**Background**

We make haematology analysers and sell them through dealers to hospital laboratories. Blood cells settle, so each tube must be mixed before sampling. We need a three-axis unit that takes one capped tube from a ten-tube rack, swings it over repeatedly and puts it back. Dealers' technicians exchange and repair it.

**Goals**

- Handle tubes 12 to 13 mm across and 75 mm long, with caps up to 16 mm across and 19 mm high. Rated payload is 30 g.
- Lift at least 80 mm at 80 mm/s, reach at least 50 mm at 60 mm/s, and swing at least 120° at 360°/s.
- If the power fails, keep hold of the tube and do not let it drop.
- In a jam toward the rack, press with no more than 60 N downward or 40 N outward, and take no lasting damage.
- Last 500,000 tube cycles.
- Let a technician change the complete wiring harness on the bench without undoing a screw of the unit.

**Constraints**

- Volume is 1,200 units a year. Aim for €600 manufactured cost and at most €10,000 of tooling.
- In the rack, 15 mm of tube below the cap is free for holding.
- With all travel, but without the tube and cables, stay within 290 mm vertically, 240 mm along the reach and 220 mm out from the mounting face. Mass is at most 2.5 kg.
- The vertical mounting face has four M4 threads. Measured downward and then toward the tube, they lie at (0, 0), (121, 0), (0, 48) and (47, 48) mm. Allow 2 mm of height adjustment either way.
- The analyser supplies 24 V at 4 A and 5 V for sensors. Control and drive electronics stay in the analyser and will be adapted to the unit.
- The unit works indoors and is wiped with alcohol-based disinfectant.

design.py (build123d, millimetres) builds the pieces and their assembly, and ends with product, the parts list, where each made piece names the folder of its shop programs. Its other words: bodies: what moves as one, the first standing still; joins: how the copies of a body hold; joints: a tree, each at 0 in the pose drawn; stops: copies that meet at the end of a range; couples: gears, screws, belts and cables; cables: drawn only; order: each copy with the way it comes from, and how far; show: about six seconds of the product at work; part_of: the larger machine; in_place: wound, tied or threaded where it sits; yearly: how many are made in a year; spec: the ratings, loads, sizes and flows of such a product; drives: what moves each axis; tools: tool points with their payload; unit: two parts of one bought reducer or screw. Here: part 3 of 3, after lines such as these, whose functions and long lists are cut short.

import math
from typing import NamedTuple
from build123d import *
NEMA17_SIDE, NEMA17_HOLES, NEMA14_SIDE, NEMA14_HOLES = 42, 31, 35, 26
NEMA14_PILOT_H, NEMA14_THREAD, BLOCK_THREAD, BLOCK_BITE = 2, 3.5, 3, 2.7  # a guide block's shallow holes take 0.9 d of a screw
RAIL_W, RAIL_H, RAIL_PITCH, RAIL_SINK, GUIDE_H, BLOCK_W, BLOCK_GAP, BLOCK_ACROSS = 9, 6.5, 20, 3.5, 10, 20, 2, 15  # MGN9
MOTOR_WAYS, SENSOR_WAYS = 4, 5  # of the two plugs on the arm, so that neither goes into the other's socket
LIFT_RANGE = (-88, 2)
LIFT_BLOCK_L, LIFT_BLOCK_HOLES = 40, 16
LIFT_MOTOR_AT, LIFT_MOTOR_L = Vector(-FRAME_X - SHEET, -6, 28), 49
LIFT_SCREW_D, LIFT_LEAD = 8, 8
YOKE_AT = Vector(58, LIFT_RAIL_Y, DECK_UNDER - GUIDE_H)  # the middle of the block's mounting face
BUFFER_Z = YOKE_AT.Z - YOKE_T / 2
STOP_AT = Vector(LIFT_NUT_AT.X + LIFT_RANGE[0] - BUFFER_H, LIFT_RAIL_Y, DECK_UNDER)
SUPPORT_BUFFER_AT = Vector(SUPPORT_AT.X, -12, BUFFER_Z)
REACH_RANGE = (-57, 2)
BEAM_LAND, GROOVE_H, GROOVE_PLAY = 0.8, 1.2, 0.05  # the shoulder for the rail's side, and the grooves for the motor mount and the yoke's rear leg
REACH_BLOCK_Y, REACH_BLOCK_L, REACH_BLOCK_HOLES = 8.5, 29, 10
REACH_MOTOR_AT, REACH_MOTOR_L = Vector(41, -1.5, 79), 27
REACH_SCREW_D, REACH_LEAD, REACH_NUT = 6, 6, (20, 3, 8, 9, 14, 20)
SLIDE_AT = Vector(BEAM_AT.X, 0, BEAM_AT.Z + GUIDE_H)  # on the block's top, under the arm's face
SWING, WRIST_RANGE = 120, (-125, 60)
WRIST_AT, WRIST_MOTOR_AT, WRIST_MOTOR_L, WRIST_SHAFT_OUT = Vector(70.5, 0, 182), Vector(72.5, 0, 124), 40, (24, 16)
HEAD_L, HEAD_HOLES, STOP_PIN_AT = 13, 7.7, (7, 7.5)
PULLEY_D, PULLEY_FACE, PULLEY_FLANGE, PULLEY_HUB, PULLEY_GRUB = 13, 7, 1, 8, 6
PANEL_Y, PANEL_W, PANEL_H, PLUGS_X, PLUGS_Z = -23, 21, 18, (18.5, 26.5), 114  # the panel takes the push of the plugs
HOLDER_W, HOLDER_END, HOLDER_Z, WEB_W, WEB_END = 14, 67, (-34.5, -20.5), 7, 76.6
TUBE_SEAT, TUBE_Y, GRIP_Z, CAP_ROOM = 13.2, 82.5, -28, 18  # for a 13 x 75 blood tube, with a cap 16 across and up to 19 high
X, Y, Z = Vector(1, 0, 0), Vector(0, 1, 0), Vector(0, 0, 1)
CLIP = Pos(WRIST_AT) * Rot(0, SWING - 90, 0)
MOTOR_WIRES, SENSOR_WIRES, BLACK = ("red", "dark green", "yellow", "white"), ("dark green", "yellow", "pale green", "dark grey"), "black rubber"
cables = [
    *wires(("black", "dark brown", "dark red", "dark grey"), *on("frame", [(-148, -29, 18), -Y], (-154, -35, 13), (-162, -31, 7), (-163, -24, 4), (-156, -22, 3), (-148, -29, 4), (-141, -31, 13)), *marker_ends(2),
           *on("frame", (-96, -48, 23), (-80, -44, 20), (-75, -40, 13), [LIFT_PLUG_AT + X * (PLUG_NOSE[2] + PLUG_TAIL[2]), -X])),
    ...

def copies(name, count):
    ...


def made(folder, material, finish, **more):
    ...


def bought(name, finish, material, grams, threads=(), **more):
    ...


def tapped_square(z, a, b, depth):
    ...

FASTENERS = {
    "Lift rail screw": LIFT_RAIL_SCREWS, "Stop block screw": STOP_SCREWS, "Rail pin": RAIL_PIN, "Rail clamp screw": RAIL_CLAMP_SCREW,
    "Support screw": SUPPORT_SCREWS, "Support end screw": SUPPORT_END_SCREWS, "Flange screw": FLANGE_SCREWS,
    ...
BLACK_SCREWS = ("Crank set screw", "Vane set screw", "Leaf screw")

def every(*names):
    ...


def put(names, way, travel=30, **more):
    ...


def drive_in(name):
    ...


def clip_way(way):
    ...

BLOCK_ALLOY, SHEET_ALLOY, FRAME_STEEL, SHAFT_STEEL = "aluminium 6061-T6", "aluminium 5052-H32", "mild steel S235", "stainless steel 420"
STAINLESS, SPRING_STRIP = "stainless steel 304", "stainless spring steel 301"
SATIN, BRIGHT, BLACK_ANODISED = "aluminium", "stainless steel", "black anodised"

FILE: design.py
LIFT_UNIT = "stepper motor 42 x 49, 24 V 2 A 0.48 N m, with PTFE-coated lead screw Tr8x8, 5 mm journal and acetal nut"
REACH_UNIT = "stepper motor 35 x 27, 24 V 0.5 A 0.15 N m, with PH socket, PTFE-coated lead screw 6 x 6 and acetal nut"
WRIST_UNIT = "stepper motor 42 x 40, 24 V 0.5 A 0.25 N m, double shaft"
LIFT_GUIDE, REACH_GUIDE, FLANGED_BEARING = "linear ball guide MGN9H, rail 195", "linear ball guide MGN9C, rail 91", "flanged ball bearing F696ZZ, 6 x 15 x 5"
PLUG_PAIR, SENSOR_PAIR = (f"connector JST SM {ways}-way, 3 A" for ways in (MOTOR_WAYS, SENSOR_WAYS))

product = {
    "name": "Three-axis blood tube mixing unit",
    "yearly": 1200,
    "part_of": "haematology analyser",
    "pieces": {
        "Frame": made("frame", FRAME_STEEL, "zinc steel"),
        "Motor plate": made("motor_plate", SHEET_ALLOY, SATIN),
        "End plate": made("end_plate", SHEET_ALLOY, SATIN),
        "Tray": made("tray", SHEET_ALLOY, BLACK_ANODISED),
        "Reach cover": made("reach_cover", SHEET_ALLOY, SATIN),
        "Wire bracket": made("wire_bracket", STAINLESS, BRIGHT),
        "Lift flag": made("lift_flag", STAINLESS, BRIGHT),
        "Reach flag": made("reach_flag", STAINLESS, BRIGHT),
        "Leaf": made("leaf", SPRING_STRIP, BRIGHT, flexible=True),
        "Cap guard": made("cap_guard", SPRING_STRIP, BRIGHT),
        "Stop block": made("stop_block", BLOCK_ALLOY, SATIN),
        "Screw support": made("screw_support", BLOCK_ALLOY, SATIN),
        "Bearing flange": made("bearing_flange", BLOCK_ALLOY, SATIN),
        "Yoke": made("yoke", BLOCK_ALLOY, SATIN),
        "Nut plate": made("nut_plate", BLOCK_ALLOY, SATIN),
        "Beam": made("beam", BLOCK_ALLOY, SATIN),
        "Motor mount": made("motor_mount", BLOCK_ALLOY, SATIN),
        "Sensor post": made("sensor_post", BLOCK_ALLOY, BLACK_ANODISED),
        "Slide": made("slide", BLOCK_ALLOY, SATIN),
        "Nut arm": made("nut_arm", BLOCK_ALLOY, SATIN),
        "Arm": made("arm", BLOCK_ALLOY, SATIN),
        "Bearing block": made("bearing_block", BLOCK_ALLOY, SATIN),
        "Sensor bracket": made("sensor_bracket", BLOCK_ALLOY, SATIN),
        "Vane": made("vane", BLOCK_ALLOY, BLACK_ANODISED),
        "Clip holder": made("clip_holder", BLOCK_ALLOY, SATIN),
        "Leaf clamp": made("leaf_clamp", BLOCK_ALLOY, BLACK_ANODISED),
        "Wrist shaft": made("wrist_shaft", SHAFT_STEEL, BRIGHT),
        "Lift rail": bought(LIFT_GUIDE, BRIGHT, "steel", 74),
        "Lift block": bought(LIFT_GUIDE, BRIGHT, "steel", 26, tapped_square(GUIDE_H, LIFT_BLOCK_HOLES, BLOCK_ACROSS, BLOCK_THREAD)),
        "Reach rail": bought(REACH_GUIDE, "steel", "steel", 35),
        "Reach block": bought(REACH_GUIDE, BRIGHT, "steel", 16, tapped_square(GUIDE_H, REACH_BLOCK_HOLES, BLOCK_ACROSS, BLOCK_THREAD)),
        "Lift motor": bought(LIFT_UNIT, "#141416 paint", "steel", 295, tapped_square(0, NEMA17_HOLES, NEMA17_HOLES, 12)),
        "Lift screw": bought(LIFT_UNIT, "blackened steel", "steel", 120),  # rotor and black PTFE-coated stainless screw, its thread left out
        "Lift nut": bought(LIFT_UNIT, "black plastic", "acetal (POM)", 3),
        "Reach motor": bought(REACH_UNIT, "#141416 paint", "steel", 110, tapped_square(0, NEMA14_HOLES, NEMA14_HOLES, NEMA14_THREAD)),
        "Reach screw": bought(REACH_UNIT, "blackened steel", "steel", 44),  # likewise
        "Reach nut": bought(REACH_UNIT, "black plastic", "acetal (POM)", 2),
        "Wrist motor": bought(WRIST_UNIT, "#141416 paint", "steel", 205, tapped_square(0, NEMA17_HOLES, NEMA17_HOLES, 12)),
        "Wrist rotor": bought(WRIST_UNIT, "steel", "steel", 58),
        "Pulley": bought("timing pulley 2GT, 16 teeth, bore 5", SATIN, "aluminium", 3.5, [(Vector(PULLEY_D / 2, 0, PULLEY_GRUB), -X * 4)]),
        "Wrist pulley": bought("timing pulley 2GT, 16 teeth, bore 6", SATIN, "aluminium", 3.2, [(Vector(PULLEY_D / 2, 0, PULLEY_GRUB), -X * 3.5)]),
        "Belt": bought("timing belt 148-2GT-6", BLACK, "rubber", 1.2),
        "Support bearing inner": {"bought": "BEARING 685"},
        "Support bearing outer": {"bought": "BEARING 685"},
        "Wrist bearing inner": bought(FLANGED_BEARING, BRIGHT, "steel", 1.8),
        "Wrist bearing outer": bought(FLANGED_BEARING, BRIGHT, "steel", 2.5),
        "Wave washer": bought("crest-to-crest wave spring with shim ends 8.9 x 7.2, 3 turns of 0.2, free 3.8, 18 N at 1.6", BRIGHT, "steel", 0.15),
        "Washer": {"bought": "ISO7089 M3"},
        "Reach motor washer": {"bought": "ISO7089 M3"},
        "Lock washer": {"bought": "DIN137 M3"},
        "Clinch nut": {"bought": "CLINCH M3"},
        "Home sensor": bought("slotted optical sensor with ZH socket, 5 V 20 mA", "black plastic", "PC", 2),
        "Buffer": bought("push-in polyurethane buffer 6 x 4", BLACK, "rubber", 0.2),
        "Grommet": bought("oval grommet 32 x 9 for 2 mm sheet", BLACK, "rubber", 1),
        "Wrist socket": bought(PLUG_PAIR, "black plastic", "PA6", 1.5),
        "Lift socket": bought(PLUG_PAIR, "black plastic", "PA6", 1.5),
        "Plug": bought(PLUG_PAIR, "black plastic", "PA6", 1.2),
        "Wrist sensor socket": bought(SENSOR_PAIR, "black plastic", "PA6", 1.8),
        "Wrist sensor plug": bought(SENSOR_PAIR, "black plastic", "PA6", 1.4),
        "Sensor plug": bought("keyed plug JST ZH 4-way, 1 A", "black plastic", "PA6", 0.2),
        "Reach motor plug": bought("keyed plug JST PH 4-way, 2 A", "black plastic", "PA6", 0.3),
        "Host plug": bought("keyed plug Micro-Fit 3.0, 12-way, 5 A", "black plastic", "PA6", 3),
        "Host sensor plug": bought("keyed plug JST PHD 2.0, 12-way, 3 A", "white plastic", "PA6", 1),
        "Wire tie": bought("cable tie 2.5 x 100", "white plastic", "PA6", 0.2, flexible=True),
        "Loop tie": bought("cable tie 2.5 x 100, black", "black plastic", "PA6", 0.2, flexible=True),
        "Lead tie": bought("cable tie 2.5 x 100, black", "black plastic", "PA6", 0.2, flexible=True),
        "Relief tie": bought("cable tie 2.5 x 100, black", "black plastic", "PA6", 0.2, flexible=True),
        "Coil tie": bought("cable tie 2.5 x 150", "white plastic", "PA6", 0.3, flexible=True),
        "Marker sleeve": bought("heat-shrink cable marker 5.5 x 18", "#a4a7a0 plastic", "PVC", 0.2),
        **{name: {"bought": fixing.name, "finish": "blackened steel" if name in BLACK_SCREWS else BRIGHT} for name, fixing in FASTENERS.items()},
    },
    "bodies": {
        "frame": ["Frame-1"],
        "lift screw": ["Lift screw-1", "Support bearing inner-1"],
        "carriage": ["Lift block-1", "Yoke-1", "Nut plate-1", "Lift nut-1", "Lift flag-1", "Beam-1", "Motor mount-1", "Sensor post-1", "Reach cover-1", "Reach rail-1",
                     "Reach motor-1", "Reach motor plug-1", "Home sensor-2", "Sensor plug-2", "Buffer-3", "Loop tie-1", "Lead tie-1", *copies("Reach motor washer", 4), *copies("Lock washer", 4),
                     *every("Yoke screw", "Nut plate screw", "Lift nut screw", "Lift flag screw", "Beam screw", "Mount screw", "Reach rail screw",
                            "Reach motor screw", "Cover screw", "Reach stop pin", "Post screw", "Reach sensor screw")],
        "reach screw": ["Reach screw-1"],
        "arm": ["Reach block-1", "Slide-1", "Nut arm-1", "Reach nut-1", "Reach flag-1", "Arm-1", "Bearing block-1", "Sensor bracket-1", "Wire bracket-1", "Wrist motor-1",
                "Belt-1", "Home sensor-3", "Sensor plug-3", "Wire tie-1", "Wrist socket-1", "Plug-1", "Wrist sensor socket-1", "Wrist sensor plug-1",
                *copies("Wrist bearing outer", 2), *copies("Marker sleeve", 2), *copies("Washer", 4),
                *every("Slide screw", "Nut arm screw", "Reach nut screw", "Reach flag screw", "Arm screw", "Wrist motor screw", "Wrist motor tie screw",
                       "Bearing block screw", "Wrist stop pin", "Bracket screw", "Wrist sensor screw", "Wire bracket screw")],
        "wrist rotor": ["Wrist rotor-1", "Pulley-1", "Pulley set screw-1"],
        "clip": ["Wrist shaft-1", "Vane-1", "Clip holder-1", "Cap guard-1", "Wrist pulley-1", "Pulley set screw-2", "Wave washer-1",
                 *copies("Wrist bearing inner", 2), *copies("Leaf", 2), *copies("Leaf clamp", 2), *copies("Leaf screw", 4),
                 *every("Crank set screw", "Vane screw", "Vane set screw", "Guard screw")],
    },
    "joins": [
        *[[nut, "Tray-1", "press"] for nut in copies("Clinch nut", 6)],
        *[[pin, "Frame-1", "press"] for pin in every("Rail pin")], ["Reach stop pin-1", "Beam-1", "press"], ["Wrist stop pin-1", "Bearing block-1", "press"],
        ["Buffer-1", "Stop block-1", "press"], ["Buffer-2", "Screw support-1", "press"], ["Buffer-3", "Motor mount-1", "press"],
        ["Support bearing outer-1", "Bearing flange-1", "press"],
        *[[race, "Bearing block-1", "press"] for race in copies("Wrist bearing outer", 2)],
        ["Wrist socket-1", "Wire bracket-1", "snap"], ["Wrist sensor socket-1", "Wire bracket-1", "snap"], ["Lift socket-1", "Motor plate-1", "snap"],
        *[[plug, sensor, "snap"] for plug, sensor in zip(copies("Sensor plug", 3), copies("Home sensor", 3))], ["Reach motor plug-1", "Reach motor-1", "snap"],
        ["Grommet-1", "Frame-1", "snap"], ["Grommet-2", "Tray-1", "snap"],
        ["Wire tie-1", "Wire bracket-1", "tie"], ["Loop tie-1", "Reach cover-1", "tie"], ["Lead tie-1", "Reach cover-1", "tie"],
    ],
    "joints": [
        {"name": "lift", "type": "slide", "on": "frame", "moves": "carriage", "at": YOKE_AT, "axis": X, "range": LIFT_RANGE},
        {"name": "lift screw", "type": "hinge", "on": "frame", "moves": "lift screw", "at": LIFT_MOTOR_AT, "axis": X},
        {"name": "reach", "type": "slide", "on": "carriage", "moves": "arm", "at": SLIDE_AT + Y * REACH_BLOCK_Y, "axis": Y, "range": REACH_RANGE},
        {"name": "reach screw", "type": "hinge", "on": "carriage", "moves": "reach screw", "at": REACH_MOTOR_AT, "axis": Y},
        {"name": "wrist", "type": "hinge", "on": "arm", "moves": "clip", "at": WRIST_AT, "axis": Y, "range": WRIST_RANGE},
        {"name": "wrist rotor", "type": "hinge", "on": "arm", "moves": "wrist rotor", "at": WRIST_MOTOR_AT, "axis": Y},
    ],
    "stops": [
        {"joint": "lift", "at": LIFT_RANGE[0], "between": ["Nut plate-1", "Buffer-1"]},
        {"joint": "lift", "at": LIFT_RANGE[1], "between": ["Yoke-1", "Buffer-2"]},
        {"joint": "reach", "at": REACH_RANGE[0], "between": ["Slide-1", "Reach stop pin-1"]},
        {"joint": "reach", "at": REACH_RANGE[1], "between": ["Nut arm-1", "Buffer-3"]},
        # The wrist's other end, 5 degrees past its home sensor, is the controller's.
        {"joint": "wrist", "at": WRIST_RANGE[1], "between": ["Vane-1", "Wrist stop pin-1"]},
    ],
    "couples": [
        {"follows": "lift screw", "drive": "lift", "ratio": -360 / LIFT_LEAD, "between": ["Lift screw-1", "Lift nut-1"], "unit": True},
        {"follows": "reach screw", "drive": "reach", "ratio": -360 / REACH_LEAD, "between": ["Reach screw-1", "Reach nut-1"], "unit": True},
        {"follows": "wrist rotor", "drive": "wrist", "between": ["Pulley-1", "Wrist pulley-1"], "belt": "Belt-1"},
    ],
    # Rated: what the stepper pulls at this speed on 24 V and its full current, through screws of 55 % efficiency. Peak: its holding torque.
    "drives": [
        {"joint": "lift", "by": ["Lift motor-1", "Lift screw-1"], "rated": 90, "peak": 200, "speed": 80},
        {"joint": "reach", "by": ["Reach motor-1", "Reach screw-1"], "rated": 30, "peak": 85, "speed": 60},
        {"joint": "wrist", "by": ["Wrist motor-1", "Wrist rotor-1"], "rated": 0.12, "peak": 0.24, "speed": 360},
    ],
    "tools": [{"on": "Clip holder-1", "at": (CLIP * Pos(0, TUBE_Y, GRIP_Z)).position, "payload_kg": 0.03}],
    "cables": cables,
    "order": [
        {"put": ["Frame-1"]},
        drive_in("Rail pin"),
        put(["Lift rail-1", "Lift block-1"], -Z, 70),
        put(every("Lift rail screw")[:4], -Z, 12),
        put("Lift rail screw-5", -Z, 12, aside={"Lift block-1": [-50, 0, 0]}),
        {"group": "stop", "steps": [{"put": ["Stop block-1"]}, put("Buffer-1", X, 10)]},
        put("@stop", -Z, 70),
        drive_in("Stop block screw"),
        {"group": "yoke", "steps": [{"put": ["Yoke-1"]}, put("Nut plate-1", -X), drive_in("Nut plate screw"), put("Lift flag-1", -Z), drive_in("Lift flag screw")]},
        put("@yoke", -Z, 90),
        drive_in("Yoke screw"),
        {"group": "lift drive", "steps": [{"put": ["Lift motor-1", "Lift screw-1"]}, drive_in("Lift motor tie screw"), put("Motor plate-1", X, 220), drive_in("Lift motor screw")]},
        put("@lift drive", -X, 220),
        put(every("Front tab screw")[:3], -Y, 10),
        put(every("Wall screw")[:2], Y, 10),
        # The nut is run on from the open end, and tightened with the carriage at the motor's end, where the screw centres it.
        put("Lift nut-1", X, 80),
        drive_in("Lift nut screw"),
        {"group": "flange", "steps": [{"put": ["Bearing flange-1"]}, put(["Support bearing inner-1", "Support bearing outer-1"], X, 10)]},
        put("@flange", X, 30),
        {"group": "support", "steps": [{"put": ["Screw support-1"]}, put("Buffer-2", -X, 10)]},
        put("@support", X, 30),
        drive_in("Rail clamp screw"),
        drive_in("Support screw"),
        drive_in("Flange screw"),  # with the carriage at this end, where the nut centres the screw
        put("End plate-1", X, 30),
        put(every("Front tab screw")[3:], -Y, 10),
        put(every("Wall screw")[2:], Y, 10),
        drive_in("Support end screw"),
        {"group": "tray", "steps": [
            {"put": ["Tray-1"]}, put(copies("Clinch nut", 4), -Y, 6), put(copies("Clinch nut", 6)[4:], Y, 6), put("Home sensor-1", -Y, 15), drive_in("Lift sensor screw")]},
        put("@tray", -Z, 70),
        drive_in("Tray screw"),
        {"group": "reach drive", "steps": [
            {"put": ["Reach motor-1", "Reach screw-1"]}, put("Motor mount-1", -Y, 90),
            put(copies("Reach motor washer", 4), -Y, 5), put(copies("Lock washer", 4), -Y, 5), drive_in("Reach motor screw"), put("Buffer-3", -Y, 10),
            put("Beam-1", Z, 40), drive_in("Mount screw"), drive_in("Reach stop pin"), put("Sensor post-1", -Z, 15), drive_in("Post screw"), put("Home sensor-2", X, 15), drive_in("Reach sensor screw")]},
        {"put": ["@reach drive"], "path": [[0, 0, GROOVE_H + 0.2], [0, -6, 0], [0, 0, 60]]},
        drive_in("Beam screw"),
        {"put": ["Reach rail-1", "Reach block-1"], "path": [[0, 0, 1], [0, -100, 0]]},
        put(every("Reach rail screw")[:3], Z, 12),
        put("Reach rail screw-4", Z, 12, aside={"Reach block-1": [0, -40, 0]}),
        put("Slide-1", Z, 40),
        drive_in("Slide screw"),
        put("Reach flag-1", X, 8),
        drive_in("Reach flag screw"),
        put("Nut arm-1", -Y, 70),
        drive_in("Nut arm screw"),
        put("Reach nut-1", -Y, 75),
        drive_in("Reach nut screw"),  # with the slide at the motor's end, where the screw centres the nut
        put("Reach cover-1", Z, 80),
        drive_in("Cover screw"),
        # The wrist's bearings are pressed by their flanges, with the block backed; the shaft then slides through both by hand.
        {"group": "head", "steps": [{"put": ["Bearing block-1"]}, drive_in("Wrist stop pin"), put(["Wrist bearing inner-1", "Wrist bearing outer-1"], -Y, 12)]},
        {"group": "shaft", "steps": [{"put": ["Wrist shaft-1"]}, put("Wave washer-1", -Y, 30)]},
        {"group": "sensor", "steps": [{"put": ["Sensor bracket-1"]}, put("Home sensor-3", -Z, 15), drive_in("Wrist sensor screw"), put("Sensor plug-3", -Z, 10)]},
        {"group": "clip", "steps": [
            {"put": ["Clip holder-1"]}, put("Leaf-1", clip_way(X), 10), put("Leaf clamp-1", clip_way(X), 10), put(copies("Leaf screw", 2), clip_way(X), 10),
            put("Leaf-2", clip_way(-X), 10), put("Leaf clamp-2", clip_way(-X), 10), put(copies("Leaf screw", 4)[2:], clip_way(-X), 10),
            put("Cap guard-1", clip_way(Z), 10), put(every("Guard screw"), clip_way(Z), 10)]},
        {"group": "belt", "steps": [{"put": ["Pulley-1", "Wrist pulley-1"]}, {"put": ["Belt-1"], "in_place": "wound"}]},  # an endless belt, looped over both pulleys
        # The 42 mm motors come with their tie screws in
        {"group": "wrist motor", "steps": [{"put": ["Wrist motor-1", "Wrist rotor-1"]}, drive_in("Wrist motor tie screw")]},
        {"group": "wrist", "steps": [
            {"put": ["Arm-1"]}, put("@head", -Y, 50), drive_in("Bearing block screw"), put(["Wrist bearing inner-2", "Wrist bearing outer-2"], Y, 10),
            put("@shaft", Y, 30), put("Vane-1", -Y, 12), drive_in("Vane screw"), put("Vane set screw-1", clip_way(-Z), 8), put("@sensor", -Z, 20), drive_in("Bracket screw"),
            put("@wrist motor", -Y, 30), put(copies("Washer", 4), Y, 5), drive_in("Wrist motor screw"),
            put("@belt", Y, 35), put("Pulley set screw-1", Z, 8), put("Pulley set screw-2", clip_way(Z), 8),
            put("@clip", Y, 20), put("Crank set screw-1", clip_way(Z), 10),
            put("Wire bracket-1", -X, 30), drive_in("Wire bracket screw"), put(["Wrist socket-1", "Wrist sensor socket-1"], Y, 25)]},
        put("@wrist", Z, 40),
        drive_in("Arm screw"),
        # The harness comes finished and tested, with its plugs, markers, grommets and relief ties on. It is laid in from below and plugged in,
        # and comes out again without a screw being undone.
        put([*copies("Grommet", 2), *copies("Relief tie", 2)], -Z, 25),
        put("Lift socket-1", -X, 20),
        put("Plug-2", X, 15),
        put("Sensor plug-1", Y, 10),
        {"put": ["Sensor plug-2"], "path": [[-4, 0, 0], [0, -15, 0]]},
        put("Reach motor plug-1", -Y, 10),
        put(["Plug-1", "Wrist sensor plug-1"], -Y, 15),
        put(["Host plug-1", "Host sensor plug-1"], Z, 20),
        {"put": copies("Marker sleeve", 3), "in_place": "threaded"},
        {"put": ["Wire tie-1", "Lead tie-1", "Loop tie-1", "Coil tie-1"], "in_place": "tied"},
    ],
    # Withdraw and let the clip hang, push it on to a tube, lift, draw back, swing twice, and set the tube down again.
    # With a tube in the clip the controller swings only with the lift raised and the reach between -40 and 0, where the tube clears the frame.
    "show": [
        {"move": {"reach": REACH_RANGE[0] + 2, "wrist": -SWING}, "seconds": 1},
        {"move": {"reach": 0}, "seconds": 1},
        {"move": {"lift": LIFT_RANGE[0] + 2}, "seconds": 1.1},
        {"move": {"reach": -30}, "seconds": 0.55},
        *[{"move": {"wrist": angle}, "seconds": 0.45} for angle in (0, -SWING, 0, -SWING)],
        {"move": {"reach": 0}, "seconds": 0.55},
        {"move": {"lift": 0}, "seconds": 1.1},
        {"move": {"reach": REACH_RANGE[0] + 2}, "seconds": 1},
    ],
    "spec": {"grams": 1900, "volts": 24, "mates": [["Motor plate-1", "NEMA 17"]],
             "loads": [{"on": "Clip holder-1", "newtons": 8, "way": [0, -1, 0], "at": (CLIP * Pos(0, WEB_END, GRIP_Z)).position},
                       {"on": "Clip holder-1", "newtons": 90, "way": clip_way(Z), "at": (CLIP * Pos(0, WEB_END, GRIP_Z)).position},  # a jam at the lift's rated thrust
                       {"on": "Bearing block-1", "newtons": 50, "way": [0, 1, 0], "at": WRIST_AT - Y * HEAD_L},  # a knock
                       {"on": "Wire bracket-1", "newtons": 20, "way": [0, 1, 0], "at": (PLUGS_X[0], PANEL_Y, PLUGS_Z)},  # the outer plug is pushed home
                       {"on": "Screw support-1", "newtons": 200, "way": [1, 0, 0], "at": SUPPORT_BUFFER_AT},
                       {"on": "Stop block-1", "newtons": 200, "way": [-1, 0, 0], "at": (STOP_AT.X, LIFT_MOTOR_AT.Y, BUFFER_Z)}]},
}
